We're fitting out a survey boat for a lake research group, and the one thing we can't buy for it is a small tethered underwater robot that takes mud cores from the lake bed. Today they drop a corer over the side and never quite know where it lands. They want to swim to a spot, look at it, take the core and bring it back. We'd build one now and about one a year after that.

The core has to be 30 cm long and at least 20 mm across, and can weigh up to 0.3 kg wet. It must be taken within 10 degrees of vertical. The mud is soft, around 2 kPa shear strength in that top layer. Stations go down to 80 m in fresh water, 4 to 25 °C, with plenty of silt. The pilot has to see in the dark, and for every core the group logs where it was taken, the heading and the height above the bed.

The boat can give you 200 V AC and 800 W at most, down a 100 m tether. Two people lift the robot over the side, so keep it under 40 kg, and it travels in a van space 1.7 m long, 1.2 m wide and 0.7 m high. If the power dies in open water it should come up by itself, and we must be able to haul its full weight out by the tether. People will have their hands near it on deck, so I want a stop on the robot as well as one on the boat.

**Design reasoning**

**1. What the mud, the depth and the crew ask**

A 30 mm pipe pushed 300 mm into 2 kPa mud meets π × 30 × 300 mm² × 2 kPa = 57 N of skin friction. The cutting edge and the short inner land add about 7 N, so the push must exceed 64 N. I design for 100 m, or 1 MPa, because bought underwater units come in that class. At about 33 kg, each carrier lifts 160 N and the tether hauls 330 N.

**2. Tip the whole robot by moving a float**

The core is vertical, but the robot swims level. There are three other ways to do it:
- A pipe that turns under a level body would be pushed by the vertical thrusters. Two give 43 N, which is too little.
- Tipping by differential thrust gives 86 N × 46 mm = 4 N m and leaves no push.
- A sliding weight with the float's 70 N effect needs 8 kg of steel, and about 17 litres of fixed foam to carry it and to replace the float's lift. That brings a 33 kg robot to about the 40 kg limit, with nothing to spare.

So the pipe is fixed along the body, and a foam float swings from above the bow to behind the tail. The body then hangs pipe-down, and the four forward thrusters do the pushing.

**3. The float's linkage**

- Two pairs of struts, 715 mm between pivots and 160 mm apart, form a parallelogram. The float stays parallel to the hull; on a rigid arm it would turn through the whole swing.
- The swing runs from 38° to 169° above forward. At 180° struts and pivots fall in line. At 169° the follower still has a lever of 160 × sin 11° = 30.5 mm.
- The float displaces 8.7 litres and weighs 1.6 kg: 69.5 N of lift, or 50 N m on 715 mm. The struts' weight takes off 4, so the drive needs 46 N m when the bottom or the tether holds the body level.
- The driven struts are 14 × 2 mm 6061 tube. At the drive's 57 N m limit they see 134 MPa at the socket's mouth. A 12 × 1.5 tube would see about 230, close to yield.

**4. The swing drive**

- A 90 W gearmotor gives 5.4 N m at 85 rpm. A 25:1 worm at an estimated efficiency of 0.37 makes that 5.4 × 25 × 0.37 = 50 N m, at 20°/s. The current limit gives 57.
- At 46 N m the bronze wheel's teeth carry 46 / 0.025 = 1840 N, or 135 MPa at the root. The same thrust goes into paired 7001 bearings.
- The 16 mm shaft drives both cranks. Half of 57 N m on the 13 mm left beside a keyseat is 66 MPa.
- There is no brake. With a lead angle of 5.2° the worm locks above a friction of 0.085.
- The wheel runs in a grease-packed case. Motor and bearings sit in a dry tube behind a pressure seal.

**5. Six thrusters**

- Four point forward, at 300 mm to each side and 46 mm above and below the pipe. At an estimated 21.6 N each they push with 86 N.
- Two vertical ones stand 830 mm apart. Opposed, they twist the robot about the pipe with 18 N m; breaking the mud's skin friction takes 57 N × 15 mm = 0.9 N m.
- A propeller needs 0.16 N m, and its drive is rated 0.2. The 6 mm shaft carries thrust plus 28 N of water pressure on two 626 bearings 34 mm apart.
- A lip seal keeps silt off the PTFE pressure seal.
- There is no sideways thruster. The pilot turns and drives.

**6. A T-shaped frame of slotted profile**

A front frame of 160 × 1000 × 240 mm spreads the thrusters. A 180 mm wide frame runs aft with the hull. 20 mm slotted profile lets lamp, camera and holder be shifted at the site. A welded frame would fix every position before the first trim.

The tail handle opens 100 × 44 mm. Four gloved fingers take about 95 mm; in an opening of 74 they would be cramped, and a carrier might drop the robot. To find that width, the handle's port foot stands over the hull rail, which puts its middle 24 mm to port.

**7. The dry hull**

- Its posts leave 140 mm, so the hull is 138 mm across and slides in from aft.
- The 5 mm wall collapses as a long tube at 2E/0.91 × (5/133)³ = 8 MPa, eight times the load. The saddle seats leave 3.6 mm, which even as a whole tube would bear 3.1 MPa; their 3 mm wide grooves leave 2 mm, at 33 MPa of hoop stress. The wall's weight is also part of the trim.
- Two 300 mm tubes and a ring suit the shop's lathe.
- The converter loses 75 W. Its cold plate conducts that to the aft cap: 0.099 m / (167 × 0.000975 m²) = 0.6 K/W, or about 46 K plus the joints.

**8. The corer**

- The holder leaves 342 mm of pipe free. A 24 mm shoe on a 26 mm bore lets the core slide.
- A light valve opens at about 0.3 kPa to let water out and shuts when the pipe is drawn. Holding 0.3 kg in air takes 3 N over the bore, or 5.5 kPa of suction.
- Two dog screws and a pin hold the pipe, so it comes off with its core.

**9. Seeing, logging and stopping**

- A lamp and a dome camera flank the pipe. The altimeter looks along it, so it reads the bed when the robot stands on end.
- An acoustic beacon gives position under water. A satellite antenna sits in the float's crown, the highest point at the surface.
- A stop knob near the port end of the front frame's aft top rail opens the contactor; the boat's stop cuts the tether's power.
- Only the antenna's cable crosses the linkage, in a hanging loop.

**Making, at one a year**

No tooling pays, so nearly every piece comes from stock, a plate or powder.
- Frame: 6063 profile, sawn and jig-drilled, with bought cast brackets.
- Hull, cans, necks, lamp: turned 6061; the hull and the surge cans are anodised. Seal lands get lead-ins, and O-rings pass screw holes in a wider bore.
- Straps, bars, strips, hanger, tray: laser-cut flat plate; bush seats are reamed.
- Gear case, cold plate, thruster clamps: milled 6061. Saddles: milled acetal.
- Worm and thruster shafts: 420 stainless, hardened and ground. Other shafts: 316 bar and tube.
- Nozzles, propellers, gear pan, bumpers, beacon clamp, stop block: PA12 powder, which makes blades and ducts without moulds.
- Float and buoyancy blocks: closed-cell foam, turned or milled, then painted.
- Bought: motors, drivers, computer, connectors, sensors, worm wheel, bearings and seals.

**Assembly and service**

1. Slide in the slot nuts; build lower ladder, aft posts and hull rails, then keel foam, the other posts and the upper ladder.
2. Build the electronics on the aft cap, close the hull and vacuum-test it. Slide it in and clamp the saddles.
3. Fit tail bar, tether anchor, deck foam, wing foam, stop block with its knob, and receiver box.
4. Hang the greased drive, then fit straps, shafts, float and struts.
5. Fit thrusters and front plugs, then holder, pipe, lamp and camera; push in the aft plugs and tie the cables.

For service, pull the aft plugs, undo four screws and pry off the aft cap. The converter, computer and drivers come out with it.

**Check against the brief**

- Core 30 cm, 20 mm: the width is met, with 24 mm. There is room for the length, with 342 mm of pipe free, but how far soft mud fills it is to be tested.
- Core of 0.3 kg: to be tested. There is no catcher, so loose sand may fall out; if the mud does too, the shoe must get one.
- Within 10° of vertical: to be tested; estimated up to 4° off, 1° of it from the wing foam.
- 2 kPa mud: 86 N less the robot's 11 N of lift leaves 75 N against 64, to be tested. Reversed propellers pull less, so the tether may have to help the pipe out.
- 80 m: to be tested. The drive's seal is rated 10 bar and sees 7.8.
- Silt: to be tested, on the thrusters' lip seals and the gear case. If it gets past the case's plain bushes, they need seals.
- 25 °C water: to be tested. At full load the converter's seat reaches about 25 + 75 × 0.7 = 78 °C, joints included. If its maker allows less, the cold plate must be thicker.
- Under 40 kg: about 33 kg with its deck timber, to be weighed.
- Van space: met, at about 1.5 × 1.0 × 0.56 m with the float forward and the tether unplugged.
- 800 W: to be tested. The converter takes 745 W at most and the tether loses about 35 W, which leaves 20 W for the losses of the boat's isolating transformer. The computer must hold the motors' sum under 12 A, or lower if the transformer loses more.
- Rising without power: to be tested. Without the wing foam it would float only 2 to 3 N light, and a full core takes up to 1.6 N of that (300 g less 136 g of water). Water at 25 °C takes another 1 N (33 litres × 3 g), so at worst it would sink. The two wing blocks on the front frame hold a litre and add 8 N, which leaves 7 N at worst. The tether needs floats along it that carry its weight in water; they aren't in the model yet. With the pipe in the mud the robot will not rise; it must be hauled.
- Trim with the wing foam: estimated. Level, the vertical thrusters hold its 8 N down from 80 mm further forward: 0.6 N m against about 20 N m per radian, or 2° nose down. Standing, it pulls 146 mm beside the pipe: 1.2 N m against about 80 N m per radian, or 1°.
- Hauling by the tether: met at the robot, with 330 N on a 2 kN grip and 23 MPa of shear in the anchor's M5 screw, where even soft 316 bears 118. The tether itself must still be chosen for that load.
- Seeing and logging: equipment fitted, to be tested in silty water; satellite position only at the surface. Under water the beacon needs its receiver on the boat, still to be provided. On end, the heading must be computed from the full attitude, as the usual angle fails there.
- Two stops: one is fitted on the robot, 40 mm from the port end of the front frame's aft top rail. On the deck foam, with the float forward, a hand would reach it from the side only between the struts, which can crush it. Here the knob is 300 mm outside the struts and 140 mm from the nearest propeller, which turns in a nozzle, and its magnet is about 0.48 m from the compass. Its reach is to be tested. The struts have no guard, so on deck the knob must stay pushed: it latches, which keeps the contactor open. The boat's stop belongs to its supply and is still to be fitted there.

Other weak spots:
- If a stone grips the pipe, the full 18 N m puts about 1.3 kN on its 3 mm pin, more than the pin should bear alone. The computer must cap the opposed thrust, as mud asks for only 0.9 N m, or the pin must be thicker.
- Fresh grease may bring the worm near its locking limit. On deck the float could then sink onto a hand, so the gearmotor needs a brake that closes without current, fed through the contactor, and an encoder with four leads instead of six, to free two ways in the plug. That need is missed. A brake makes the motor longer, and the drive tube can't simply grow, as its gland ends 3 mm short of the aft saddle; where motor and brake find room has to be worked out.
- The gear case reaches 48 mm below the frame, so the robot is set down on a timber of that height.

The model that follows doesn't yet have the motor brake, which holds up its release for building.

design.py (build123d, millimetres) builds the pieces and their assembly, and ends with product, the parts list, where each made piece names the folder of its shop programs. Its other words: bodies: what moves as one, the first standing still; joins: how the copies of a body hold; joints: a tree, each at 0 in the pose drawn; holds_by: the pair that keeps a setting, or hand, or load; stops: copies that meet at the end of a range; loops: pins that close a linkage; couples: gears, screws, belts and cables; springs: their two ends; cables: drawn only; order: each copy with the way it comes from, and how far; show: about six seconds of the product at work; yearly: how many are made in a year; spec: the ratings, loads, sizes and flows of such a product; drives: what moves each axis; tools: tool points with their payload; balances: it walks, flies, swims or balances. Part 1 of 4:

FILE: design.py
"""Core-sampling underwater robot with a movable float: x forward along the pipe, y along the wide frame, z up."""

import math
from collections import defaultdict, namedtuple

from build123d import *


X, Y, Z = Vector(1, 0, 0), Vector(0, 1, 0), Vector(0, 0, 1)
SIDES = (-1, 1)
STANDING = (Align.CENTER, Align.CENTER, Align.MIN)
HANGING = (Align.CENTER, Align.CENTER, Align.MAX)
LEAD_IN, BEARING_PRESS, JOURNAL_PRESS = 0.5, 0.01, 0.005  # bearing seats are M7 and k5, for bearings of C3 clearance
PITCH = {3: 0.5, 4: 0.7, 5: 0.8, 6: 1, 10: 1, 16: 1.5}
CLEAR = {3: 3.4, 4: 4.5, 5: 5.5}

# ---- Frames. Heights are counted from the pipe's axis, lengths from the wide frame's front face.
PROFILE, HALF = 20, 10
PROFILE_CORE, PROFILE_CORNER = 4.2, 1
SLOT = [(3.1, 10), (3.1, 8.2), (5.5, 8.2), (5.5, 6.6), (2.8, 3.9)]  # half of a series 5 slot, 6 wide
NUT = [(2.9, -0.8), (2.9, -1.8), (5, -1.8), (5, -3.4), (3.4, -5)]  # half of its M5 nut, from the profile's face
NUT_L = 10
BRACKET_LEG, BRACKET_W, BRACKET_T, BRACKET_RIB, BRACKET_HOLE = 25, 18, 3, 2.5, 15
FRAME_D, FRAME_W, FRAME_H = 160, 1000, 240
FRONT_X, AFT_X = -HALF, HALF - FRAME_D
RAIL_Z, END_Y = FRAME_H / 2 - HALF, FRAME_W / 2 - HALF
POST_L, CROSS_L = FRAME_H - 2 * PROFILE, FRAME_D - 2 * PROFILE
STATION_X, STATION_Y = -70, 343
SPINE_Y, SPINE_Z, SPINE_L = 80, 65, 780
SPINE_W, SPINE_TOP = 2 * SPINE_Y + PROFILE, SPINE_Z + HALF
HULL_POST_L = 2 * SPINE_Z - PROFILE
TAIL_BAR_X = -865
BUMPER_L, BUMPER_W, BUMPER_END = 34, 28, 4
BUFFER_D, BUFFER_H, BUFFER_STUD = 15, 8, 5
TIMBER_L, TIMBER_W, TIMBER_H, TIMBER_X = 165, 180, 48, 30
AXIS_Z = TIMBER_H + FRAME_H / 2

# ---- Pressure hull
HULL_D, HULL_X = 138, -534
HULL_BORE, RING_HOLLOW = 128, 72  # for 100 m of water; with this wall, in the ring's middle too, the robot floats 10 to 11 N light in fresh water
TUBE_L, RING_L, CAP_L = 300, 80, 25  # two tubes and a ring, for a lathe of 300
HULL_LAND, HULL_MOUTH, MOUTH_L, SPIGOT_L, SPIGOT_BORE = 129, 130, 12, 30, 108
HULL_CORD, HULL_GROOVE, HULL_GROOVE_W, HULL_GROOVES = 2.5, 125.1, 3.15, (15, 23)
HULL_SCREW_AT, CAP_WALL = 6.5, 12
HULL_SCREWS = (30, 150, 210, 330)  # at these angles a key passes between the rails
HULL_END = RING_L / 2 + TUBE_L
SADDLE_SPAN, SADDLE_BORE, SADDLE_TONGUE = 532, 136, 100
SADDLE_AT, SEAT_W, SADDLE_SEAT, SADDLE_GROOVE = (SADDLE_SPAN - RING_L) / 2, 20.6, 135.2, 132
SADDLE_XS = [HULL_X + s * SADDLE_SPAN / 2 for s in SIDES]
MAST_HOLES = (-6, 6)
INSERT_D, INSERT_L = 6, 6
PRY_R, PRY_W = 65.3, 2.5  # a notch at each side of a cap takes a screwdriver
PORT_R, EARTH_STUD, LUG_L, LUG_T, LUG_H = 42, (-27, 10), 8, 0.8, 9
AFT_PORTS = dict(zip(("angle", "camera", "stop", "receiver", "beacon", "lamp", "altimeter", "float"), range(-15, 196, 30)))  # the tether is in the middle
FRONT_PORTS = (180, 144, 108, 72, 36, 0)  # one a thruster
DEPTH_PORT, VENT_PORT = 270, 225
CABLE_D, TETHER_D = 6, 9
GLAND_H, GLAND_THREAD, GLAND_HEX = 18, 12, 5
Connector = namedtuple("Connector", "screw nose height sleeve length cable")
CABLE_CONNECTOR, TETHER_CONNECTOR = Connector(10, 12, 18, 15, 34, CABLE_D), Connector(16, 18, 25, 23, 50, TETHER_D)
PLUG_X = HULL_END + CAP_L + GLAND_HEX

# ---- Cold plate, tray and what they carry, from the aft cap's inner face
COLD_L, COLD_W, COLD_T, COLD_TOP, FOOT_T, FOOT_H, FOOT_BOLTS = 204, 65, 15, -27, 8, 14, (-22, 0, 22)
TRAY_START, TRAY_TAPER, TRAY_END, TRAY_W, TRAY_NOSE, TRAY_T = 176, 600, 664, 92, 48, 3
TRAY_X, TRAY_TOP, HULL_ROOM = HULL_X - HULL_END - CAP_L + CAP_WALL, COLD_TOP + TRAY_T, 2 * (HULL_END + CAP_L - CAP_WALL)
LAP_SCREWS = [(x, s * 20) for x in (TRAY_START + 7, COLD_L - 7) for s in SIDES]
Unit = namedtuple("Unit", "x y size feet up")
CONVERTER = Unit(99, 0, (150, 62, 32), [(a * 50, b * 24) for a in SIDES for b in SIDES], 1)
CARD_LIFT, CARD_PITCH, CARD_PLUG = 6, 16.84, 9  # PC/104: 15.24 between cards
STACK = Unit(230, 0, (95.9, 90.2, CARD_LIFT + 3 * CARD_PITCH + CARD_PLUG), [(-42.86, -40), (-42.86, 40), (42.86, -37.47), (42.86, 36.2)], 1)  # PC/104: its card and its holes
SERVO = Unit(235, 0, (56, 50, 20), [(-20, 0), (20, 0)], -1)
ATTITUDE = Unit(330, 0, (30, 30, 14), [(0, -10), (0, 10)], -1)
CONTACTOR = Unit(412, 0, (46, 34, 40), [(-16, 0), (16, 0)], 1)
FUSES = Unit(470, 0, (40, 90, 24), [(0, -36), (0, 36)], 1)
DRIVER_PITCH = 15
DRIVERS = [Unit(566, (k - 2.5) * DRIVER_PITCH, (60, 14, 28), [(-22, 0), (22, 0)], 1) for k in range(6)]
DRAWER = Unit(650, 0, (30, 44, 20), [(0, -14), (0, 14)], 1)
DRAWER_PIN, DRAWER_PIN_Y, DRAWER_SHELL, DRAWER_LEG, DRAWER_LEGS, DRAWER_EAR = (4, 14), 17, (24, 10, 8), 20, [(s * 28, TRAY_TOP + 5) for s in SIDES], 4
BOARD_X, BOARD_L, BOARD_W, BOARD_T, BOARD_LIFT = 335, 90, 88, 1.6, 8
BOARD_FEET = [(a * (BOARD_L / 2 - 5), b * (BOARD_W / 2 - 5)) for a in SIDES for b in SIDES]
SOCKETS = {"lamp": (-36, -24), "stop": (-36, 24), "computer": (-36, 0), "supply": (36, 24), "coil": (36, 8), "serial": (-10, 36), "depth": (36, -24)}
FAN_X, FAN_W, FAN_T, FAN_BORE = 513, 40, 10, 38
FAN_FEET = [(a * 16, b * 16) for a in SIDES for b in SIDES]
TRAY_WAY, TRAY_WAY_L, TRAY_WAY_W = (428, 32), 30, 12

# ---- Float linkage
DRIVE_X, PIVOT_SPAN, PIVOT_Z = -517, 160, -135
PIVOT_XS = (DRIVE_X, DRIVE_X - PIVOT_SPAN)
LINK_L, LINK_ANGLE = 715, 39
LINK_RANGE = (38, 169)  # from nose up, through level, to pipe down
LINK_Y, STRUT_D, STRUT_WALL = 122, 14, 2
SHAFT_D, SHAFT_BORE, CROSS_HOLE = 12, 8, 5.1  # cold-drawn bar and tube
DRIVE_SHAFT_D = 16  # cold-drawn bar, as thick all along as its keyed seats must be
COLLAR_D, COLLAR_L = 28, 12  # DIN 705 A
End = namedtuple("End", "shaft t tail")
STRUT_END, CRANK_END = End(SHAFT_D, 20, 15), End(DRIVE_SHAFT_D, 25, 17)
END_REACH, END_W, END_SOCKET, END_SCREW = 47, 25, 30, 32
END_PINCH, END_PINCH_PITCH = 4.75, 10  # from the tail's end, and apart
STRUT_START = END_REACH - END_SOCKET
STRUT_L = LINK_L - 2 * STRUT_START
SHAFT_L, DRIVE_SHAFT_L = (2 * LINK_Y + end.t for end in (STRUT_END, CRANK_END))
PLATE_T, STRAP_W, BAR_W = 5, 25, 30
BUSH_D, BUSH_BORE, BUSH_PRESS, BUSH_FLANGE, BUSH_FLANGE_L, BUSH_NECK, END_FLOAT = 16, 12.2, 0.09, 22, 8, 15, 0.3
DRIVE_BUSH_BORE, STRAP_BUSH_D, STRAP_FLANGE, CASE_BUSH_D = DRIVE_SHAFT_D + 0.2, 20, 24, 22  # the keyed shaft passes the case's seat
THIN_FLANGE = 2
CHEEK_Y = SPINE_W / 2 + 2 * PLATE_T

# ---- Float, from the middle between its pivots
FLOAT_D, NOSE_AT, OGIVE_AT, OGIVE_R, TIP_R = 150, 130, -173, 480, 17
TAIL_SEAM = -214
WAIST_SEAM = -114  # the middle is two lengths, for a lathe of 300
FLOAT_SPIGOT, FLOAT_SPIGOT_L, FLOAT_STUB, FLOAT_GLUE = 110, 30, 14, 0.2
NOSE_SCREW_AT, TAIL_SCREW_AT, FLOAT_SCREWS = 145, -233, range(30, 360, 60)
STRIP_L, STRIP_W, STRIP_Y = 210, 28, 73.5
TIE_D, TIE_AT = 10, 40
ANTENNA_AT, ANTENNA_WAY = -168, 8.5
ANTENNA_D, ANTENNA_H, ANTENNA_SEAT = 40, 14, 60

# ---- Float drive, along the worm from the gear case's aft face
CASE_L, CASE_W, CASE_GAP, CASE_BORE, CASE_WALL = 66, 54, 38, 32, 10
CASE_TOP, CASE_BOTTOM, CASE_ROOF = -SPINE_TOP - PLATE_T, -AXIS_Z, -110
CASE_CHEEK = (CASE_W - CASE_GAP) / 2
CASE_BOLT_Y, CASE_BOLT_SINK = 21, 6
PAN_R, PAN_PLAY, PAN_SCREW_AT = 30, 0.15, 26
CASE_SCREWS = [(a * 20, b * 20) for a in SIDES for b in SIDES]
MODULE, WHEEL_TEETH, WORM_PD, PRESSURE_ANGLE, BACKLASH = 2, 25, 22, 20, 0.2  # one start, with a lead angle of 5.2 deg
WHEEL_PD, WORM_LEAD = MODULE * WHEEL_TEETH, math.pi * MODULE
CENTRES = (WHEEL_PD + WORM_PD) / 2
WHEEL_D, WHEEL_W, WHEEL_HUB, WHEEL_L = 57, 20, 30, CASE_GAP - 0.4
WORM_Z, WORM_D, WORM_ROOT, WORM_TIP, WORM_SPAN = PIVOT_Z + CENTRES, WORM_PD + 2 * MODULE, WORM_PD - 2.5 * MODULE, 1.3, (-48, -18)
WORM_NECK, WORM_JOURNAL, WORM_SEAL, WORM_SEAT, WORM_ENDS = 14, 10, 15, 12, (-67, 48)
WORM_BUSH_D, WORM_BUSH_BORE, TAIL_D, TAIL_L = 14, 10.2, 10, 14
COUPLING_D, COUPLING_L, SHAFT_NUT_L = 20, 28, 7.6
Key = namedtuple("Key", "w length seat roof")
WHEEL_KEY, CRANK_KEY, TAIL_KEY = Key(5, 36, 5, 10.3), Key(5, 22, 5, 10.3), Key(3, 12, 3.2, 6.4)  # DIN 6885 A
DRIVE_D, DRIVE_NOSE_L, DRIVE_TUBE_L, DRIVE_CAP_L, DRIVE_PILOT = 55, 14, 195, 10, 4
DRIVE_BEARING, DRIVE_BEARING_AT, DRIVE_SEAL = (12, 28, 8), 9, (15, 26, 7)  # 7001; the seal's seat is that of DIN 3760
SPACER_D, SPACER_L, SPACER_BORE, MOTOR_BOLT_R = 49, 38, 24, 21
MOTOR_D, MOTOR_L, MOTOR_FLANGE, ENCODER_L = 36, 121, 6, 10
MOTOR_RPM, MOTOR_NM, MOTOR_PEAK_NM = 85, 5.4, 6.2  # the peak is the driver's current limit
WORM_EFFICIENCY = 0.37  # bronze on hardened steel in wet grease, friction 0.14; the worm locks itself from a friction of 0.085
SENSOR_D, SENSOR_T, SENSOR_EARS, SENSOR_ROTOR_L = 46, 8, 24, 14

# ---- Sealed joints of the cans: a land for the O-ring, and a fine thread or, where a cable passes, two radial screws
Joint = namedtuple("Joint", "land thread")
DRIVE_JOINT, NECK_JOINT = Joint(52, 51), Joint(24, 23)
GROOVE_DEPTH, GROOVE_AT, GROOVE_W = 1.15, 1.5, 2  # ISO 3601, 1.5 cord
LAND_L, RELIEF_L, JOINT_L, FINE = 5, 2, 13, 1
SOCKET_LAND, SOCKET_THREAD = 6, 14.5
CAP_STEP, CAP_PILOT, CAP_SCREW_AT, CAP_SOLID, CAP_GROOVE_AT = 0.5, 6, 3.5, 7, 8

# ---- Thrusters, along the shaft from the joint of neck and can
SURGE_X, SURGE_Y, SURGE_Z = STATION_X + HALF, 300, 46
HEAVE_Y, HEAVE_Z = 415, 20
NECK_D, NECK_L, CAN_L, CAN_CAP_L, CAN_FLOOR = 30, 52, 62, 10, 4
Can = namedtuple("Can", "d land stator_d stator_l rotor_d edge")
SURGE, HEAVE = Can(45, 41, 38, 28, 16, 6), Can(30, 26, 24, 36, 13, 2)
STATOR_AT, AIR_GAP, GLUE_GAP, CAN_THROAT = 7, 0.4, 0.06, 16.5  # the throat passes over the rotor
NECK_BEARING, NECK_BEARINGS_AT, BEARING_SLIP = (6, 19, 6), (-39, -5), 0.01  # 626 in H7 seats, one in the neck and one in the can, close to the rotor
NECK_SEAT_TOP = -17
NECK_SEAL, PRESSURE_SEAL, PRESSURE_SEAL_AT, SEAL_WALL, SEAL_WALL_BORE = (6, 16, 5), (6, 12, 4), -46, 2, 7
SPINDLE_D, SPINDLE_FREE, SPINDLE_COLLAR, ROTOR_SEAT, SPINDLE_TOP, SPINDLE_END = 6, 5.95, 9, 5, 44, -84
PROP_PIN, PROP_PIN_AT, PROP_BORE = (2, 16), -61, 6.2  # ISO 2338
NOZZLE_D, NOZZLE_BORE, NOZZLE_AT, NOZZLE_L = 88, 78, -46, 48
NOZZLE_HUB, NOZZLE_HUB_T, NOZZLE_ARMS, NOZZLE_ARM_T, NOZZLE_SCREW_R = 35, 5, 4, 3, 11.75
PROP_D, PROP_PITCH, PROP_AT, PROP_L, PROP_HUB, BLADES = 76, 55, -58, 18, (28, 20), 3
BLADE = [(8, 13, 3), (18, 21, 2.6), (28, 27, 2.1), (39, 29, 1.8)]  # radius, chord, thickness
PROP_RPM, PROP_NM, PROP_PEAK_NM = 3000, 0.2, 0.4
Clamp = namedtuple("Clamp", "bore reach foot t bolts")
CLAMP_WALL, CLAMP_LUG, CLAMP_LUG_W, CLAMP_SLIT, CLAMP_FILLET = 4, 11, 16, 1.5, 4
SURGE_CLAMP = Clamp(NECK_D, STATION_Y - HALF - SURGE_Y, 30, 20, [(-9, 10), (9, 10)])
HEAVE_CLAMP = Clamp(NECK_D, HEAVE_Y - STATION_Y - HALF, 20, 24, [(0, 6), (0, 18)])

# ---- Pipe and holder, from the holder's aft face
HOLDER_X, HOLDER_L, HOLDER_W, HOLDER_SCREW = PROFILE, 80, 60, 68
PIPE_D, PIPE_BORE, PIPE_TIP, SHOE_L = 30, 26, 442, 8
TICK, LONG_TICK, TICK_R, TICK_DEPTHS = 20, 100, 6, (0.3, 0.6)
SOCKET_AT, DIMPLE, DOG_D, DOG_L, DOG_SCREW_L = 34, 1, 4, 3, 16  # ISO 4028 M6
PIPE_SEAL_AT, PIPE_GROOVE, PIPE_GROOVE_W = 56, 33.9, 3.2
PIPE_PIN, PIPE_PIN_AT, PIPE_NOTCH = (3, 16), 2.5, (3.2, 4.6)  # ISO 2338
PIPE_L = PIPE_TIP - SHOE_L - HOLDER_X - SOCKET_AT
SHOE_BORE, SHOE_SPIGOT = 24, 12
CHAMBER_D, CHAMBER_L, SEAT_D, VALVE_LIFT = 34, 28, 19.5, 5
POPPET_D, POPPET_T, POPPET_STUB, POPPET_LIP, POPPET_STEM, POPPET_SHANK, POPPET_CORD = 26, 4, 18, 19, 5, 7, 2.5
POPPET_AT = CHAMBER_L - POPPET_CORD + 0.3
STEM_END, STEM_EYE, PULL_RING, PULL_WIRE = -14, -11, 16, 1.2
GUIDE_D, GUIDE_SCREW_R, GUIDE_PORT, GUIDE_PORT_R, GUIDE_PORTS = 50, 20.5, 7, 12, 6
SPRING_D, SPRING_WIRE, SPRING_COILS, SPRING_FREE = 8.5, 0.5, 20, 23.5  # it opens at 0.3 kPa and is wide open at 1, which soft mud bears
SPRING_L = POPPET_AT - POPPET_T
CORE_KG = 0.3

# ---- Lamp and camera, from their backs
LAMP_X, LAMP_Y, LAMP_D, LAMP_L, LAMP_BARREL, LAMP_FLANGE = -PROFILE, 168, 130, 60, 118, 5
BEZEL_L, BEZEL_LIP, BEZEL_BORE, BEZEL_PITCH = 14, 4, 104, 1.5
LAMP_BORE, LAMP_FLOOR, WINDOW_D, WINDOW_T, WINDOW_GROOVE = 96, 12, 110, 20, 106.1  # the acrylic bears 8 MPa at 100 m
WINDOW_AT = LAMP_L - BEZEL_LIP - WINDOW_T
LAMP_BOARD_D, LAMP_WAY, LED_R, CELL_D, LAMP_SCREW_R, LAMP_SCREWS, REFLECTOR_LIFT, REFLECTOR_L = 95, 8, 33, 28, 41, (30, 150, 270), 4, 18
LEDS = [(0, 0)] + [(LED_R * math.cos(math.radians(a)), LED_R * math.sin(math.radians(a))) for a in range(0, 360, 60)]
BALLAST_R, BALLAST_ANGLES = LED_R / 2, range(120, 301, 60)  # the string's resistors
BALLAST_POURS, BALLAST_ARC = ((10.5, 16), (17, 22.5)), range(100, 331, 10)  # radii and sweep of the copper that cools them
MOUNT_W, MOUNT_BOLTS, MOUNT_SLOT_BOLTS = 40, 18, 10
CAMERA_D, CAMERA_L, CAMERA_LEAD = 66, 30, 27

# ---- Deck: receiver box, buoyancy blocks, sensors
BOX_W, BOX_H, BOX_TOP, BOX_EDGE, BOX_BOLT_Y = 200, 48, 130, 4, 40
BOX_L = CROSS_L - 2
POCKET_L, POCKET_W, POCKET_H, POCKET_R, BOX_LAND = 70, 130, 26, 12, 4.5
BOX_SCREWS = [(a * 48, b) for a in SIDES for b in (-60, 0, 60)] + [(0, b * 80) for b in SIDES]
RECEIVER, RECEIVER_Y, LID_PORTS = (60, 70, 22), -18, [(s * 14, 45) for s in SIDES]
DECK_L, DECK_W, DECK_H, DECK_X, DECK_BOLT_X, FOAM_R = 220, 190, 51, -465, 70, 6
KEEL_H, KEEL_SIDE = 55, [(-228, 170), (-126, 170), (-24, 80)]  # half of its plan; its aft end trims the robot
KEEL_NOTCH = (-104, 214)  # end and width: for the posts, a key on their screws, and the front cap to come off
KEEL_BOLT_Y, FOAM_BOLT_L = 130, 50
WING_L, WING_W, WING_Y, WING_BOLT_Y = 60, 170, 245, 60  # a litre in two blocks, 31 clear of the struts for a finger's sake
STOP_D, STOP_L, STOP_Y, STOP_SOCKET = 24, 24, 460, 16
STOP_BLOCK_L, STOP_BLOCK_W, STOP_BLOCK_H, STOP_BOLT_Y = 66, 26, 25, 22
STOP_TIES = (145, 362)
ALTIMETER_D, ALTIMETER_L, ALTIMETER_X, ALTIMETER_Z = 38, 165, -350, 165
ALTIMETER_CLAMP = Clamp(ALTIMETER_D, ALTIMETER_Z - SPINE_TOP - PROFILE, 22, 20, [(y, 10) for y in MAST_HOLES])
BEACON_D, BEACON_L, BEACON_TILT, BEACON_REACH, BEACON_POST_L, BEACON_RING = 42, 58, 35, 42, 70, 16
HANDLE_SPAN, HANDLE_H, HANDLE_D = 112, 50, 18
HANDLE_Y = SPINE_Y - HANDLE_SPAN / 2  # its port foot stands over the hull rail
UPPER_TIES, LOWER_TIES, CABLE_TIE_W = (-300, -140, -65, 60, 120), (-160, 170), 3.6
HULL_RAIL_TIES = (-590, -360)  # they keep the lamp's and the antenna's cables out of the linkage
CRANK_TIES, ANTENNA_TIES = (420, 475), (445, 270, 100)  # along the struts, from below
ANCHOR_NECK, ANCHOR_D, ANCHOR_H, ANCHOR_EDGE = 14, 22, 9, 1
GRIP_AT, GRIP_D, GRIP_R, GRIP_ARC, GRIP_WIRE = Vector(-890, -58, 103), 12, 200, (12, 62), 3  # the sleeve's mouth, and how it hangs


# ======== Features that many pieces share ========
Drilling = namedtuple("Drilling", "at along d depth tap sink flat", defaults=(0, 0, False))


def polar(r, angle, z=0):
    return Vector(r * math.cos(math.radians(angle)), r * math.sin(math.radians(angle)), z)


def through(at, along, screw, depth, sunk=False):
    """A clearance hole; a countersink takes the ISO 10642 head."""
    return Drilling(Vector(at), Vector(along), CLEAR[screw], depth, 0, 2.24 * screw * sunk, True)


def plain(at, along, d, depth):
    return Drilling(Vector(at), Vector(along), d, depth, 0, 0, True)


def tapped(at, along, screw, length, blind=True):
    """A tapped hole; a blind one is drilled two pitches deeper and ends in the drill's point."""
    return Drilling(Vector(at), Vector(along), screw - PITCH[screw], length + 2 * PITCH[screw] * blind, (screw, length), 0, not blind)


def drill(holes):
    for h in holes:
        with Locations(Plane(h.at, z_dir=h.along)):
            Cylinder(h.d / 2, h.depth, align=STANDING, mode=Mode.SUBTRACT)
            if h.tap:
                Cylinder(h.tap[0] / 2, h.tap[1], align=STANDING, mode=Mode.SUBTRACT)
            if h.sink:
                Cone(h.sink / 2, 0, h.sink / 2, align=STANDING, mode=Mode.SUBTRACT)
            if not h.flat:
                with Locations((0, 0, h.depth)):
                    Cone(h.d / 2, 0, 0.3 * h.d, align=STANDING, mode=Mode.SUBTRACT)


def half_section(steps):
    """The face between the axis and a run of (diameter, z) points, for a revolve about Z."""
    with BuildSketch(Plane.XZ) as sketch:
        with BuildLine():
            Polyline(*dict.fromkeys([(0, steps[0][1]), *((d / 2, z) for d, z in steps), (0, steps[-1][1])]), close=True)
        make_face()
    return sketch.sketch


def barrel(d, z0, z1, edge=LEAD_IN):
    """A plain diameter with both edges broken."""
    return [(d - 2 * edge, z0), (d, z0 + edge), (d, z1 - edge), (d - 2 * edge, z1)]


def mouth(d, z, way, edge=LEAD_IN):
    """The lead-in of a bore that begins at z and runs that way."""
    return [(d + 2 * edge, z), (d, z + way * edge)]


def spigot(joint, z, way):
    """From a shoulder at z: a land with its O-ring groove, a relief and a fine thread."""
    land, root, relief = joint.land - 0.08, joint.land - 2 * GROOVE_DEPTH, joint.thread - 1.6
    run = [(land, 0), (land, GROOVE_AT), (root, GROOVE_AT), (root, GROOVE_AT + GROOVE_W), (land, GROOVE_AT + GROOVE_W), (land, LAND_L),
           (relief, LAND_L), (relief, LAND_L + RELIEF_L), (joint.thread, LAND_L + RELIEF_L), (joint.thread, JOINT_L - 0.7), (joint.thread - 1.4, JOINT_L)]
    return [(d, z + way * t) for d, t in run]


def socket(joint, z, way):
    """From a mouth at z: the sealing land and the thread that take a spigot."""
    run = [(joint.land + 0.6, 0), (joint.land, 0.8), (joint.land, SOCKET_LAND), (joint.thread, SOCKET_LAND), (joint.thread, SOCKET_THREAD), (joint.thread - FINE, SOCKET_THREAD)]
    return [(d, z + way * t) for d, t in run]


def cap_spigot(land):
    """Down from a shoulder at z = 0: a pilot with the screws, then a land with its O-ring groove."""
    pilot, d, root = land + CAP_STEP - 0.08, land - 0.08, land - 2 * GROOVE_DEPTH
    run = [(pilot, 0), (pilot, CAP_PILOT), (d, CAP_PILOT), (d, CAP_GROOVE_AT), (root, CAP_GROOVE_AT), (root, CAP_GROOVE_AT + GROOVE_W), (d, CAP_GROOVE_AT + GROOVE_W), (d, JOINT_L - 0.7), (d - 1.4, JOINT_L)]
    return [(d, -t) for d, t in run]


def cap_seat(land, z):
    """Down from a mouth at z: the bore that takes a cap. Its O-ring passes the screw holes in the wider part."""
    return [*mouth(land + CAP_STEP, z, -1, 0.3), (land + CAP_STEP, z - CAP_PILOT - 0.3), (land, z - CAP_PILOT - 1.3), (land, z - SOCKET_THREAD)]


def seat_holes(d, z):
    """For a cap's screws; with the cap off they take a pin spanner."""
    return [through((s * d / 2, 0, z - CAP_SCREW_AT), X * -s, 3, 3) for s in SIDES]


def thread(male, d, pitch, start, end):
    as_point = lambda p: [0, 0, p] if isinstance(p, (int, float)) else list(p)
    return {"male": male, "d": d, "pitch": pitch, "from": as_point(start), "to": as_point(end)}


def spigot_thread(joint, z, way):
    return thread(True, joint.thread, FINE, z + way * JOINT_L, z + way * (LAND_L + RELIEF_L))


def socket_thread(joint, z, way):
    return thread(False, joint.thread, FINE, z + way * SOCKET_LAND, z + way * SOCKET_THREAD)


def threads_of(holes):
    return [thread(False, h.tap[0], PITCH[h.tap[0]], h.at, h.at + h.along * h.tap[1]) for h in holes if h.tap]


# ======== Frames ========
def profile_outline():
    side = [(HALF - PROFILE_CORNER, HALF), *SLOT, *((-u, v) for u, v in SLOT[::-1]), (PROFILE_CORNER - HALF, HALF)]
    return [(u * c - v * s, u * s + v * c) for c, s in ((1, 0), (0, 1), (-1, 0), (0, -1)) for u, v in side]


def profile(length, holes=()):
    """A length of 20 x 20 slotted profile along Z, about its middle."""
    with BuildPart() as part:
        with BuildSketch():
            Polygon(*profile_outline(), align=None)
            Circle(PROFILE_CORE / 2, mode=Mode.SUBTRACT)
        extrude(amount=length / 2, both=True)
        drill(holes)
    return part.part


def across(way, *stations):
    return [through(Z * z + way * HALF, -way, 5, PROFILE) for z in stations]


def core_taps(length, ends=SIDES):
    return [tapped(Z * s * length / 2, Z * -s, 5, 14, blind=False) for s in ends]


SURGE_BOLTS = [s * SURGE_Z + u for s in SIDES for u, _ in SURGE_CLAMP.bolts]
HEAVE_BOLTS = [HEAVE_Z - t for _, t in HEAVE_CLAMP.bolts]
SPINE_X = -FRAME_D - SPINE_L / 2
AFT_RAIL_HOLES = across(Y, -SPINE_Y, SPINE_Y) + across(X, -BOX_BOLT_Y, BOX_BOLT_Y)
AFT_POST_HOLES = across(X, -SPINE_Z, SPINE_Z) + core_taps(POST_L)
THRUSTER_POST_HOLES = across(Y, *SURGE_BOLTS, *HEAVE_BOLTS)
HULL_RAIL_HOLES = across(X, *(x - SPINE_X for x in (*SADDLE_XS, TAIL_BAR_X))) + core_taps(SPINE_L)
HULL_POST_HOLES = core_taps(HULL_POST_L)
TAIL_BAR_HOLES = across(X, -SPINE_Y, SPINE_Y, HANDLE_Y - HANDLE_SPAN / 2)
BEACON_POST_HOLES = core_taps(BEACON_POST_L, [-1])


def make_front_rail():
    return profile(FRAME_W)


def make_aft_rail():
    return profile(FRAME_W, AFT_RAIL_HOLES)


def make_post():
    return profile(POST_L)


def make_aft_post():
    return profile(POST_L, AFT_POST_HOLES)


def make_thruster_post():
    return profile(POST_L, THRUSTER_POST_HOLES)


def make_cross():
    return profile(CROSS_L)


def make_holder_rail():
    return profile(SPINE_W)


def make_holder_post():
    return profile(HOLDER_W)


def make_hull_rail():
    return profile(SPINE_L, HULL_RAIL_HOLES)


def make_hull_post():
    return profile(HULL_POST_L, HULL_POST_HOLES)


def make_tail_bar():
    return profile(SPINE_W, TAIL_BAR_HOLES)


def make_beacon_post():
    return profile(BEACON_POST_L, BEACON_POST_HOLES)


def make_bumper():
    """A cup over a rail's end; z = 0 is its floor."""
    with BuildPart() as part:
        with BuildSketch(Plane.XY.offset(-BUMPER_END)):
            RectangleRounded(BUMPER_W, BUMPER_W, 3)
        extrude(amount=BUMPER_L)
        chamfer(part.faces().sort_by(Axis.Z)[0].edges(), 1)
        Box(PROFILE + 0.6, PROFILE + 0.6, BUMPER_L, align=STANDING, mode=Mode.SUBTRACT)
        drill([through((0, 0, 0), -Z, 5, BUMPER_END)])
    return part.part


def make_deck_timber():
    with BuildPart() as part:
        Box(TIMBER_L, TIMBER_W, TIMBER_H, align=STANDING)
    return part.part


# ======== Pressure hull ========
def radial_taps(z):
    return [tapped(polar(HULL_MOUTH / 2, a, z), -polar(1, a), 4, 6.5) for a in HULL_SCREWS]


def hull_spigot(z, way):
    """From a shoulder at z: a pilot with the screws, then a land with two O-ring grooves."""
    pilot, land = HULL_MOUTH - 0.1, HULL_LAND - 0.1
    run = [(pilot, 0), (pilot, MOUTH_L - 1), (land, MOUTH_L - 1)]
    for t in HULL_GROOVES:
        run += [(land, t), (HULL_GROOVE, t), (HULL_GROOVE, t + HULL_GROOVE_W), (land, t + HULL_GROOVE_W)]
    return [(d, z + way * t) for d, t in run + [(land, SPIGOT_L - 1), (land - 2, SPIGOT_L)]]


def port(angle, z=-CAP_L):
    return polar(PORT_R, angle, z)


HULL_TUBE_HOLES = [through(polar(HULL_D / 2, a, z), -polar(1, a), 4, 6, sunk=True) for z in (HULL_SCREW_AT, TUBE_L - HULL_SCREW_AT) for a in HULL_SCREWS]
HULL_RING_HOLES = radial_taps(RING_L / 2 + HULL_SCREW_AT) + radial_taps(-RING_L / 2 - HULL_SCREW_AT)
AFT_CAP_PORTS = [tapped(port(a), Z, 10, CAP_WALL, blind=False) for a in AFT_PORTS.values()] + [tapped(Z * -CAP_L, Z, 16, CAP_WALL, blind=False)]
FRONT_CAP_PORTS = [tapped(port(a), Z, 10, CAP_WALL, blind=False) for a in (*FRONT_PORTS, DEPTH_PORT, VENT_PORT)]
CAP_HOLES = radial_taps(HULL_SCREW_AT)
FOOT_TAPS = [tapped((y, COLD_TOP + FOOT_H / 2, CAP_WALL - CAP_L), -Z, 4, 7.5) for y in FOOT_BOLTS]
DRAWER_TAPS = [tapped((*p, CAP_WALL - CAP_L), -Z, 4, 7.5) for p in DRAWER_LEGS]
EARTH_TAP = [tapped((*EARTH_STUD, CAP_WALL - CAP_L), -Z, 4, 7.5)]


def make_hull_tube():
    """z = 0 is the end at the ring; the shallow seat takes a pair of saddles, which squeeze the rubber ring in its groove."""
    ends = [[(d, z + way * t) for d, t in ((HULL_MOUTH + 1, 0), (HULL_MOUTH, 0.5), (HULL_MOUTH, MOUTH_L), (HULL_LAND, MOUTH_L + 1.5), (HULL_LAND, SPIGOT_L + 2), (HULL_BORE, SPIGOT_L + 3))]
            for z, way in ((0, 1), (TUBE_L, -1))]
    with BuildPart() as part:
        revolve(half_section(barrel(HULL_D, 0, TUBE_L)), Axis.Z)
        for d, width in ((SADDLE_SEAT, SEAT_W), (SADDLE_GROOVE, HULL_GROOVE_W)):
            with BuildSketch(Plane.XY.offset(SADDLE_AT)):
                Circle(HULL_D)
                Circle(d / 2, mode=Mode.SUBTRACT)
            extrude(amount=width / 2, both=True, mode=Mode.SUBTRACT)
        revolve(half_section(ends[0] + ends[1][::-1]), Axis.Z, mode=Mode.SUBTRACT)
        drill(HULL_TUBE_HOLES)
    return part.part


def make_hull_ring():
    end = RING_L / 2 + SPIGOT_L
    with BuildPart() as part:
        revolve(half_section(hull_spigot(-RING_L / 2, -1)[::-1] + barrel(HULL_D, -RING_L / 2, RING_L / 2) + hull_spigot(RING_L / 2, 1)), Axis.Z)
        revolve(half_section(mouth(SPIGOT_BORE, -end, 1, 2) + mouth(SPIGOT_BORE, end, -1, 2)[::-1]), Axis.Z, mode=Mode.SUBTRACT)
        Cylinder(HULL_BORE / 2, RING_HOLLOW, mode=Mode.SUBTRACT)
        drill(HULL_RING_HOLES)
    return part.part


def hull_cap(holes):
    """z = 0 is the shoulder that meets the tube."""
    with BuildPart() as part:
        revolve(half_section([(HULL_D - 6, -CAP_L), (HULL_D, 3 - CAP_L), (HULL_D, -LEAD_IN), (HULL_D - 1, 0)] + hull_spigot(0, 1)), Axis.Z)
        revolve(half_section([(SPIGOT_BORE, CAP_WALL - CAP_L)] + mouth(SPIGOT_BORE, SPIGOT_L, -1, 1)[::-1]), Axis.Z, mode=Mode.SUBTRACT)
        with Locations(*((s * (PRY_R + HALF), 0, 0) for s in SIDES)):
            Box(PROFILE, HULL_D, PRY_W, align=HANGING, mode=Mode.SUBTRACT)
        drill(CAP_HOLES + holes)
    return part.part


def make_aft_cap():
    return hull_cap(AFT_CAP_PORTS + FOOT_TAPS + EARTH_TAP)


def make_front_cap():
    return hull_cap(FRONT_CAP_PORTS + DRAWER_TAPS)


SADDLE_TOP = SPINE_TOP + PROFILE
MAST_SEAT = 12
SADDLE_HOLES = ([through((y, SADDLE_TOP, HALF), -Y, 5, PROFILE) for y in (-SPINE_Y, SPINE_Y)] + [through((y, SADDLE_TOP, HALF), -Y, 5, MAST_SEAT) for y in MAST_HOLES]
                + [plain((y, SADDLE_BORE / 2 - 2, HALF), Y, 9.5, SADDLE_TOP - MAST_SEAT - SADDLE_BORE / 2 + 2) for y in MAST_HOLES])
SADDLE_INSERTS = [plain((s * SPINE_Y, SPINE_TOP + HALF, PROFILE), -Z, INSERT_D, INSERT_L + 0.5) for s in SIDES]


def saddle_outline():
    """About the hull's axis."""
    with BuildSketch() as sketch:
        with Locations((0, SPINE_TOP + HALF)):
            Rectangle(SPINE_W, PROFILE)
        with Locations((0, SPINE_TOP - 11)):
            Rectangle(SADDLE_TONGUE, 22)
        fillet([v for v in sketch.vertices() if abs(v.Y - SPINE_TOP) < 0.01 and abs(v.X) < SPINE_Y], 6)
        Circle(SADDLE_BORE / 2, mode=Mode.SUBTRACT)
    return sketch.sketch


def make_saddle():
    with BuildPart() as part:
        extrude(saddle_outline(), PROFILE)
        drill(SADDLE_HOLES + SADDLE_INSERTS)
    return part.part


UNITS = [SERVO, ATTITUDE, STACK, CONTACTOR, FUSES, *DRIVERS, DRAWER]


def unit_feet(unit):
    """Where the countersunk screws of a unit enter the tray, from the other side."""
    return [Vector(unit.x + u, unit.y + v, -TRAY_T * (unit.up > 0)) for u, v in unit.feet]


FAN_TAPS = [tapped((FAN_X + u, v, -TRAY_T), Z, 3, TRAY_T, blind=False) for u, v in FAN_FEET]
LAP_SINKS = [through((x, y, 0), -Z, 4, TRAY_T, sunk=True) for x, y in LAP_SCREWS]
TRAY_HOLES = ([through(p, Z * unit.up, 3, TRAY_T, sunk=True) for unit in UNITS for p in unit_feet(unit)]
              + [tapped((BOARD_X + u, v, 0), -Z, 3, TRAY_T, blind=False) for u, v in BOARD_FEET] + FAN_TAPS + LAP_SINKS)
CONVERTER_SINKS = [through((CONVERTER.x + u, v, -COLD_T), Z, 3, COLD_T, sunk=True) for u, v in CONVERTER.feet]
COLD_HOLES = CONVERTER_SINKS + [tapped((x, y, 0), -Z, 4, COLD_T, blind=False) for x, y in LAP_SCREWS] + [through((0, y, FOOT_H / 2), X, 4, FOOT_T) for y in FOOT_BOLTS]


def make_cold_plate():
    """z = 0 is the converter's seat; the foot at x = 0 is screwed to the aft cap. Both joints get heat paste."""
    with BuildPart() as part:
        Box(COLD_L, COLD_W, COLD_T, align=(Align.MIN, Align.CENTER, Align.MAX))
        Box(FOOT_T, COLD_W, FOOT_H, align=(Align.MIN, Align.CENTER, Align.MIN))
        drill(COLD_HOLES)
    return part.part


def make_tray():
    """z = 0 is its top. It laps the cold plate; its tapered nose finds the ring, and its edges ride there."""
    side = [(TRAY_START, TRAY_W / 2), (TRAY_TAPER, TRAY_W / 2), (TRAY_END, TRAY_NOSE / 2)]
    with BuildPart() as part:
        with BuildSketch() as outline:
            Polygon(*((x, -y) for x, y in side), *side[::-1], align=None)
            fillet(outline.vertices(), 4)
            with Locations(TRAY_WAY):
                SlotOverall(TRAY_WAY_L, TRAY_WAY_W, mode=Mode.SUBTRACT)
            with Locations((FAN_X, 0)):
                Circle(FAN_BORE / 2, mode=Mode.SUBTRACT)
        extrude(amount=-TRAY_T)
        drill(TRAY_HOLES)
    return part.part


def make_interface_board():
    with BuildPart() as part:
        with BuildSketch():
            Rectangle(BOARD_L, BOARD_W)
            with Locations(*BOARD_FEET):
                Circle(1.6, mode=Mode.SUBTRACT)
        extrude(amount=BOARD_T)
    return part.part


# ======== Float drive ========
CASE_TOP_Y, CASE_PIVOT_Y = CASE_TOP - WORM_Z, -CENTRES
CASE_BOLT_HOLES = [h for s in SIDES for h in (through((s * CASE_BOLT_Y, 0, 0), -Z, 5, CASE_L), plain((s * CASE_BOLT_Y, 0, -CASE_L), Z, 9.5, CASE_BOLT_SINK))]
PAN_SCREWS = [Vector(0, CASE_PIVOT_Y - PAN_SCREW_AT, s * PAN_SCREW_AT - CASE_L / 2) for s in SIDES]
PAN_HOLES = [through(p - X * CASE_W / 2, X, 4, CASE_CHEEK) for p in PAN_SCREWS]
PAN_TAPS = [tapped(p + X * CASE_W / 2, -X, 4, CASE_CHEEK, blind=False) for p in PAN_SCREWS]
SENSOR_TAPS = [tapped((-CASE_W / 2, CASE_PIVOT_Y, s * SENSOR_EARS - CASE_L / 2), X, 3, CASE_CHEEK, blind=False) for s in SIDES]
CASE_TAPS = [tapped((v, CASE_TOP_Y, u - CASE_L / 2), -Y, 4, 8.5) for u, v in CASE_SCREWS]
HANGER_BOLTS = [(a * 20, b * SPINE_Y) for a in SIDES for b in SIDES]
HANGER_SINKS = [through((u, v, PLATE_T), -Z, 4, PLATE_T, sunk=True) for u, v in CASE_SCREWS]
NOSE_END = DRIVE_NOSE_L + JOINT_L
MOTOR_BOLTS = [polar(MOTOR_BOLT_R, a) for a in range(45, 360, 90)]
DRIVE_NOSE_HOLES = [tapped((s * CASE_BOLT_Y, 0, 0), Z, 5, 11.5) for s in SIDES] + [tapped(p + Z * NOSE_END, -Z, 3, 8) for p in MOTOR_BOLTS]
SPACER_HOLES = [through(p + Z * z, way, 3, SPACER_L / 2) for z, way in ((0, Z), (SPACER_L, -Z)) for p in MOTOR_BOLTS]
DRIVE_BEARINGS_END = DRIVE_BEARING_AT + 2 * DRIVE_BEARING[2]


def make_gear_case():
    """Z is the worm's axis, Y is up. The wheel goes in from below, and the pan shuts it in with a filling of waterproof grease."""
    with BuildPart() as part:
        with Locations((0, CASE_TOP_Y, 0)):
            Box(CASE_W, CASE_TOP - CASE_BOTTOM, CASE_L, align=(Align.CENTER, Align.MAX, Align.MAX))
        with Locations((0, CASE_ROOF - WORM_Z, 0)):
            Box(CASE_GAP, CASE_L, CASE_L, align=(Align.CENTER, Align.MAX, Align.MAX), mode=Mode.SUBTRACT)
        drill([plain((0, 0, 0), -Z, CASE_BORE, CASE_L - CASE_WALL), plain((0, 0, 0), -Z, WORM_BUSH_D, CASE_L),
               plain((CASE_W / 2, CASE_PIVOT_Y, -CASE_L / 2), -X, CASE_BUSH_D, CASE_W)])
        drill(CASE_BOLT_HOLES + CASE_TAPS + PAN_HOLES + PAN_TAPS + SENSOR_TAPS)
    return part.part


def make_gear_pan():
    """Fills the gap between the case's cheeks, round the wheel; in the case's frame."""
    pivot = (CASE_PIVOT_Y, -CASE_L / 2)
    with BuildPart() as part:
        with BuildSketch(Plane.YZ):
            with Locations((CASE_ROOF - WORM_Z, 0)):
                Rectangle(CASE_ROOF - CASE_BOTTOM - PAN_PLAY, CASE_L, align=(Align.MAX, Align.MAX))
            with Locations(pivot):
                Circle(PAN_R, mode=Mode.SUBTRACT)
                Rectangle(CENTRES, 2 * PAN_R, align=(Align.MIN, Align.CENTER), mode=Mode.SUBTRACT)
        extrude(amount=CASE_GAP / 2 - PAN_PLAY, both=True)
        drill([plain((0, 0, 0), -Z, CASE_BORE + 2 * PAN_PLAY, DRIVE_PILOT), *(through(p - X * CASE_GAP / 2, X, 4, CASE_GAP) for p in PAN_SCREWS)])
    return part.part


def make_hanger():
    with BuildPart() as part:
        with BuildSketch():
            RectangleRounded(CASE_L, SPINE_W, 3)
            with Locations(*HANGER_BOLTS):
                Circle(CLEAR[5] / 2, mode=Mode.SUBTRACT)
        extrude(amount=PLATE_T)
        drill(HANGER_SINKS)
    return part.part


TAIL_AT = WORM_ENDS[1] - TAIL_L
TAIL_KEY_AT = TAIL_AT + TAIL_L / 2
WORM_THREAD = thread(True, WORM_SEAT, FINE, TAIL_AT, DRIVE_BEARINGS_END + 1)


def key_outline(key, z=0):
    """The floor of a keyseat on the +X side of a shaft."""
    with BuildSketch(Plane.YZ.offset(key.seat)) as sketch:
        with Locations((0, z)):
            SlotOverall(key.length, key.w, rotation=90)
    return sketch.sketch


def hub_bore(shaft_d, length):
    return half_section(mouth(shaft_d + 0.02, -length / 2, 1) + mouth(shaft_d + 0.02, length / 2, -1)[::-1])


WORM_SHOULDER, WORM_LAND_AT = CASE_WALL - CASE_L + THIN_FLANGE + 0.5, -DRIVE_PILOT - 2


def worm_blank(stock=0):
    """stock: what is left on the journal, the seal's land and the bearing seat for grinding."""
    (front, aft), (start, end), relief = WORM_ENDS, WORM_SPAN, DRIVE_BEARINGS_END - 1
    journal, land, seat = WORM_JOURNAL + stock, WORM_SEAL + stock, WORM_SEAT + JOURNAL_PRESS + stock
    with BuildPart() as part:
        revolve(half_section([(WORM_JOURNAL - 1, front), (journal, front + 0.5 + stock / 2), (journal, WORM_SHOULDER), (WORM_NECK, WORM_SHOULDER), (WORM_NECK, start), *barrel(WORM_D, start, end, 1.5),
                              (WORM_NECK, end), (WORM_NECK, WORM_LAND_AT), (land, WORM_LAND_AT), (land, DRIVE_BEARING_AT - 1 - 1.25 * stock), (WORM_SEAL - 0.8, DRIVE_BEARING_AT),
                              (seat, DRIVE_BEARING_AT), (seat, relief - 0.3 - stock / 2), (WORM_SEAT - 0.6, relief), (WORM_SEAT - 1.6, relief), (WORM_SEAT - 1.6, relief + RELIEF_L), (WORM_SEAT, relief + RELIEF_L),
                              (WORM_SEAT, TAIL_AT - 1), (TAIL_D, TAIL_AT), *barrel(TAIL_D, TAIL_AT, aft)[2:]]), Axis.Z)
    return part.part

def make_worm():
    """One right-hand start, hardened; its tail is keyed into the coupling."""
    rise = (WORM_D - WORM_ROOT) / 2 + 0.5
    flank = rise * math.tan(math.radians(PRESSURE_ANGLE))
    with BuildPart() as turn:
        with BuildLine() as path:
            Helix(WORM_LEAD, WORM_LEAD, WORM_ROOT / 2)
        with BuildSketch(Plane.XZ):
            Polygon((WORM_ROOT / 2, -WORM_TIP / 2), (WORM_ROOT / 2 + rise, -WORM_TIP / 2 - flank), (WORM_ROOT / 2 + rise, WORM_TIP / 2 + flank), (WORM_ROOT / 2, WORM_TIP / 2), align=None)
        sweep(path=path.line, is_frenet=True)
    with BuildPart() as part:
        add(worm_blank())
        for k in range(-4, 4):
            add(Pos(0, 0, k * WORM_LEAD - CASE_L / 2) * turn.part, mode=Mode.SUBTRACT)
        extrude(key_outline(TAIL_KEY, TAIL_KEY_AT), TAIL_KEY.w, mode=Mode.SUBTRACT)
    return part.part


def coupling_blank():
    with BuildPart() as part:
        revolve(half_section(barrel(COUPLING_D, -COUPLING_L / 2, COUPLING_L / 2)), Axis.Z)
        revolve(hub_bore(TAIL_D, COUPLING_L), Axis.Z, mode=Mode.SUBTRACT)
    return part.part


def make_coupling():
    """A keyed muff over the worm's tail and the gearmotor's shaft."""
    with BuildPart() as part:
        add(coupling_blank())
        Box(TAIL_KEY.roof, TAIL_KEY.w, COUPLING_L, align=(Align.MIN, Align.CENTER, Align.CENTER), mode=Mode.SUBTRACT)
    return part.part


def wheel_flank(r, h, side):
    """How far round from a gap's middle, in degrees, the worm's thread sweeps the wheel at the radius r and h beside its middle plane."""
    swept = []
    least = max(WORM_ROOT / 2, abs(h))
    for k in range(1, 41):
        worm_r = least + (WORM_D / 2 - least) * k / 40
        reach = CENTRES - math.sqrt(worm_r ** 2 - h ** 2)
        half = (WORM_LEAD - WORM_TIP + BACKLASH) / 2 - (worm_r - WORM_ROOT / 2) * math.tan(math.radians(PRESSURE_ANGLE))
        flank = side * half + WORM_LEAD * math.asin(h / worm_r) / (2 * math.pi)
        if reach <= r:
            swept += [side * (math.atan2(y, reach) - 2 * (y - flank) / WHEEL_PD) for y in (s * math.sqrt(r ** 2 - reach ** 2) for s in SIDES)]
    return side * math.degrees(max(swept))


def make_worm_wheel():
    """A bought wheel whose throat wraps the worm, so that the teeth touch along lines; a tooth is on +X."""
    with BuildPart() as gap:
        for h in (k * (WHEEL_W + 0.5) / 8 for k in range(-4, 5)):
            low, high = CENTRES - math.sqrt((WORM_D / 2) ** 2 - h ** 2) + 0.2, WHEEL_D / 2 + 0.5
            with BuildSketch(Plane.XY.offset(h)):
                with BuildLine():
                    flanks = [[polar(r, wheel_flank(r, h, s)) for r in (low, (low + high) / 2, high)] for s in SIDES]
                    floor = [p - X * 0.5 for p, *_ in flanks]
                    for flank in flanks:
                        ThreePointArc(*flank)
                    Polyline(flanks[0][0], *floor, flanks[1][0])
                    Line(flanks[0][2], flanks[1][2])
                make_face()
        loft()
    with BuildPart() as part:
        Cylinder(WHEEL_D / 2, WHEEL_W)
        Torus(CENTRES, WORM_PD / 2 - MODULE, mode=Mode.SUBTRACT)
        with PolarLocations(0, WHEEL_TEETH, 180 / WHEEL_TEETH):
            add(gap.part, mode=Mode.SUBTRACT)
        revolve(half_section(barrel(WHEEL_HUB, -WHEEL_L / 2, WHEEL_L / 2)), Axis.Z)
        revolve(hub_bore(DRIVE_SHAFT_D, WHEEL_L), Axis.Z, mode=Mode.SUBTRACT)
        Box(WHEEL_KEY.roof, WHEEL_KEY.w, WHEEL_L, align=(Align.MIN, Align.CENTER, Align.CENTER), mode=Mode.SUBTRACT)
    return part.part


def make_drive_nose():
    (_, seal_d, seal_l), bearing_d = DRIVE_SEAL, DRIVE_BEARING[1] - BEARING_PRESS
    with BuildPart() as part:
        revolve(half_section([(CASE_BORE - 1.05, -DRIVE_PILOT), (CASE_BORE - 0.05, LEAD_IN - DRIVE_PILOT), (CASE_BORE - 0.05, 0), *barrel(DRIVE_D, 0, DRIVE_NOSE_L, 0.3),
                              *spigot(DRIVE_JOINT, DRIVE_NOSE_L, 1)]), Axis.Z)
        revolve(half_section([*mouth(seal_d, -DRIVE_PILOT, 1), (seal_d, seal_l - DRIVE_PILOT), (SPACER_BORE - 1, seal_l - DRIVE_PILOT), (SPACER_BORE - 1, DRIVE_BEARING_AT),
                              (bearing_d, DRIVE_BEARING_AT), *mouth(bearing_d, NOSE_END, -1)[::-1]]), Axis.Z, mode=Mode.SUBTRACT)
        drill(DRIVE_NOSE_HOLES)
    return part.part


def make_motor_spacer():
    """Its pilot shuts the bearings' outer rings in; its bore centres the gearmotor."""
    pilot, tip = DRIVE_BEARING[1] - 0.08, DRIVE_BEARINGS_END - NOSE_END + 0.05
    with BuildPart() as part:
        revolve(half_section([(pilot - 0.6, tip), (pilot, tip + 0.3), (pilot, 0), *barrel(SPACER_D, 0, SPACER_L)]), Axis.Z)
        revolve(half_section([(SPACER_BORE, tip), *mouth(SPACER_BORE, SPACER_L, -1)[::-1]]), Axis.Z, mode=Mode.SUBTRACT)
        drill(SPACER_HOLES)
    return part.part


def make_drive_tube():
    with BuildPart() as part:
        Cylinder(DRIVE_D / 2, DRIVE_TUBE_L, align=STANDING)
        revolve(half_section([*socket(DRIVE_JOINT, 0, 1), (DRIVE_JOINT.thread - FINE, DRIVE_TUBE_L - SOCKET_THREAD), *cap_seat(DRIVE_JOINT.land, DRIVE_TUBE_L)[::-1]]), Axis.Z, mode=Mode.SUBTRACT)
        drill(seat_holes(DRIVE_D, DRIVE_TUBE_L))
    return part.part


def cap_hollow(land):
    return land - 9


def cap_holes(land, length):
    return [tapped((0, 0, length), -Z, 10, length + CAP_SOLID, blind=False), *(tapped((s * (land + CAP_STEP) / 2, 0, -CAP_SCREW_AT), X * -s, 3, 5.5) for s in SIDES)]


def can_cap(d, land, length, edge):
    """z = 0 is its shoulder. It slides down the cable once the leads are joined and is pushed in without turning; then its gland is tightened."""
    with BuildPart() as part:
        revolve(half_section(cap_spigot(land)[::-1] + [(d, 0), (d, length)]), Axis.Z)
        fillet(part.edges().sort_by(Axis.Z)[-1], edge)
        drill([plain(Z * -JOINT_L, Z, cap_hollow(land), JOINT_L - CAP_SOLID), *cap_holes(land, length)])
    return part.part


def make_drive_cap():
    return can_cap(DRIVE_D, DRIVE_JOINT.land, DRIVE_CAP_L, 2)


# ======== Linkage ========
def bush(d, bore, seat, flange, flange_l, neck=0):
    """z = 0 is the flange's seat; the shank is pressed into a reamed hole, and what runs against the flange keeps it there."""
    top = [(flange, flange_l - 0.5), (flange - 1, flange_l)] + [(BUSH_NECK, flange_l), (BUSH_NECK, neck)] * bool(neck)
    with BuildPart() as part:
        revolve(half_section([(d - 0.6, -seat), (d + BUSH_PRESS, 0.8 - seat), (d + BUSH_PRESS, 0), (flange, 0), *top]), Axis.Z)
        revolve(half_section(mouth(bore, -seat, 1, 0.3) + mouth(bore, top[-1][1], -1, 0.3)[::-1]), Axis.Z, mode=Mode.SUBTRACT)
    return part.part


END_INSIDE, CRANK_INSIDE = (LINK_Y - end.t / 2 - END_FLOAT for end in (STRUT_END, CRANK_END))


def make_worm_bush():
    return bush(WORM_BUSH_D, WORM_BUSH_BORE, CASE_WALL, WORM_BUSH_D + 4, THIN_FLANGE)


def make_case_bush():
    return bush(CASE_BUSH_D, DRIVE_BUSH_BORE, CASE_CHEEK, COLLAR_D, THIN_FLANGE)


def make_strap_bush():
    return bush(STRAP_BUSH_D, BUSH_BORE, 2 * PLATE_T, STRAP_FLANGE, BUSH_FLANGE_L, END_INSIDE - CHEEK_Y)


def make_crank_bush():
    return bush(STRAP_BUSH_D, DRIVE_BUSH_BORE, 2 * PLATE_T, STRAP_FLANGE, CRANK_INSIDE - CHEEK_Y)


def make_float_bush():
    return bush(BUSH_D, BUSH_BORE, 2 * PLATE_T, BUSH_FLANGE, BUSH_FLANGE_L, END_INSIDE - STRIP_Y - PLATE_T)


def bush_seats(d, *xs):
    return [plain((x, 0, PLATE_T), -Z, d, PLATE_T) for x in xs]


STRAP_SEATS = bush_seats(STRAP_BUSH_D, 0)
BAR_SEATS, STRIP_SEATS = (bush_seats(d, -PIVOT_SPAN / 2, PIVOT_SPAN / 2) for d in (STRAP_BUSH_D, BUSH_D))
STRIP_SINKS = [through((s * TIE_AT, 0, PLATE_T), -Z, 4, PLATE_T, sunk=True) for s in SIDES]


def make_strap():
    """Y is up from the pivot."""
    with BuildPart() as part:
        with BuildSketch():
            with Locations((0, -BAR_W / 2)):
                RectangleRounded(STRAP_W, SPINE_TOP - PIVOT_Z + BAR_W / 2, 2, align=(Align.CENTER, Align.MIN))
            with Locations(*((0, s * SPINE_Z - PIVOT_Z) for s in SIDES)):
                Circle(CLEAR[5] / 2, mode=Mode.SUBTRACT)
        extrude(amount=PLATE_T)
        drill(STRAP_SEATS)
    return part.part


def make_pivot_bar():
    with BuildPart() as part:
        with BuildSketch():
            RectangleRounded(PIVOT_SPAN + STRAP_W, BAR_W, 2)
        extrude(amount=PLATE_T)
        drill(BAR_SEATS)
    return part.part


def make_float_strip():
    with BuildPart() as part:
        with BuildSketch():
            RectangleRounded(STRIP_L, STRIP_W, 2)
        extrude(amount=PLATE_T)
        drill(STRIP_SEATS + STRIP_SINKS)
    return part.part


STRUT_HOLES = [plain((0, STRUT_D / 2, z), -Y, CROSS_HOLE, STRUT_D) for z in (END_SCREW - STRUT_START, STRUT_L + STRUT_START - END_SCREW)]


def end_screw(x, z, screw, d):
    return [plain((x, -END_W / 2, z), Y, d, END_W / 2), tapped((x, END_W / 2, z), -Y, screw, END_W / 2, blind=False)]


def end_holes(end):
    return end_screw(END_SCREW, 0, 5, CROSS_HOLE) + [h for s in SIDES for h in end_screw(END_PINCH - end.tail, s * END_PINCH_PITCH / 2, 4, CLEAR[4])]


END_SHAFT_PLAY, END_STRUT_BORE = 0.03, STRUT_D + 0.1
SHAFT_KEYS = [(CRANK_KEY, -LINK_Y), (WHEEL_KEY, 0), (CRANK_KEY, LINK_Y)]


def shaft(d, length, bore=0):
    with BuildPart() as part:
        revolve(half_section(barrel(d, -length / 2, length / 2)), Axis.Z)
        if bore:
            Cylinder(bore / 2, length, mode=Mode.SUBTRACT)
    return part.part


def make_follower_shaft():
    return shaft(SHAFT_D, SHAFT_L)


def make_float_shaft():
    return shaft(SHAFT_D, SHAFT_L, SHAFT_BORE)


def make_drive_shaft():
    with BuildPart() as part:
        add(shaft(DRIVE_SHAFT_D, DRIVE_SHAFT_L))
        for key, z in SHAFT_KEYS:
            extrude(key_outline(key, z), key.w, mode=Mode.SUBTRACT)
    return part.part
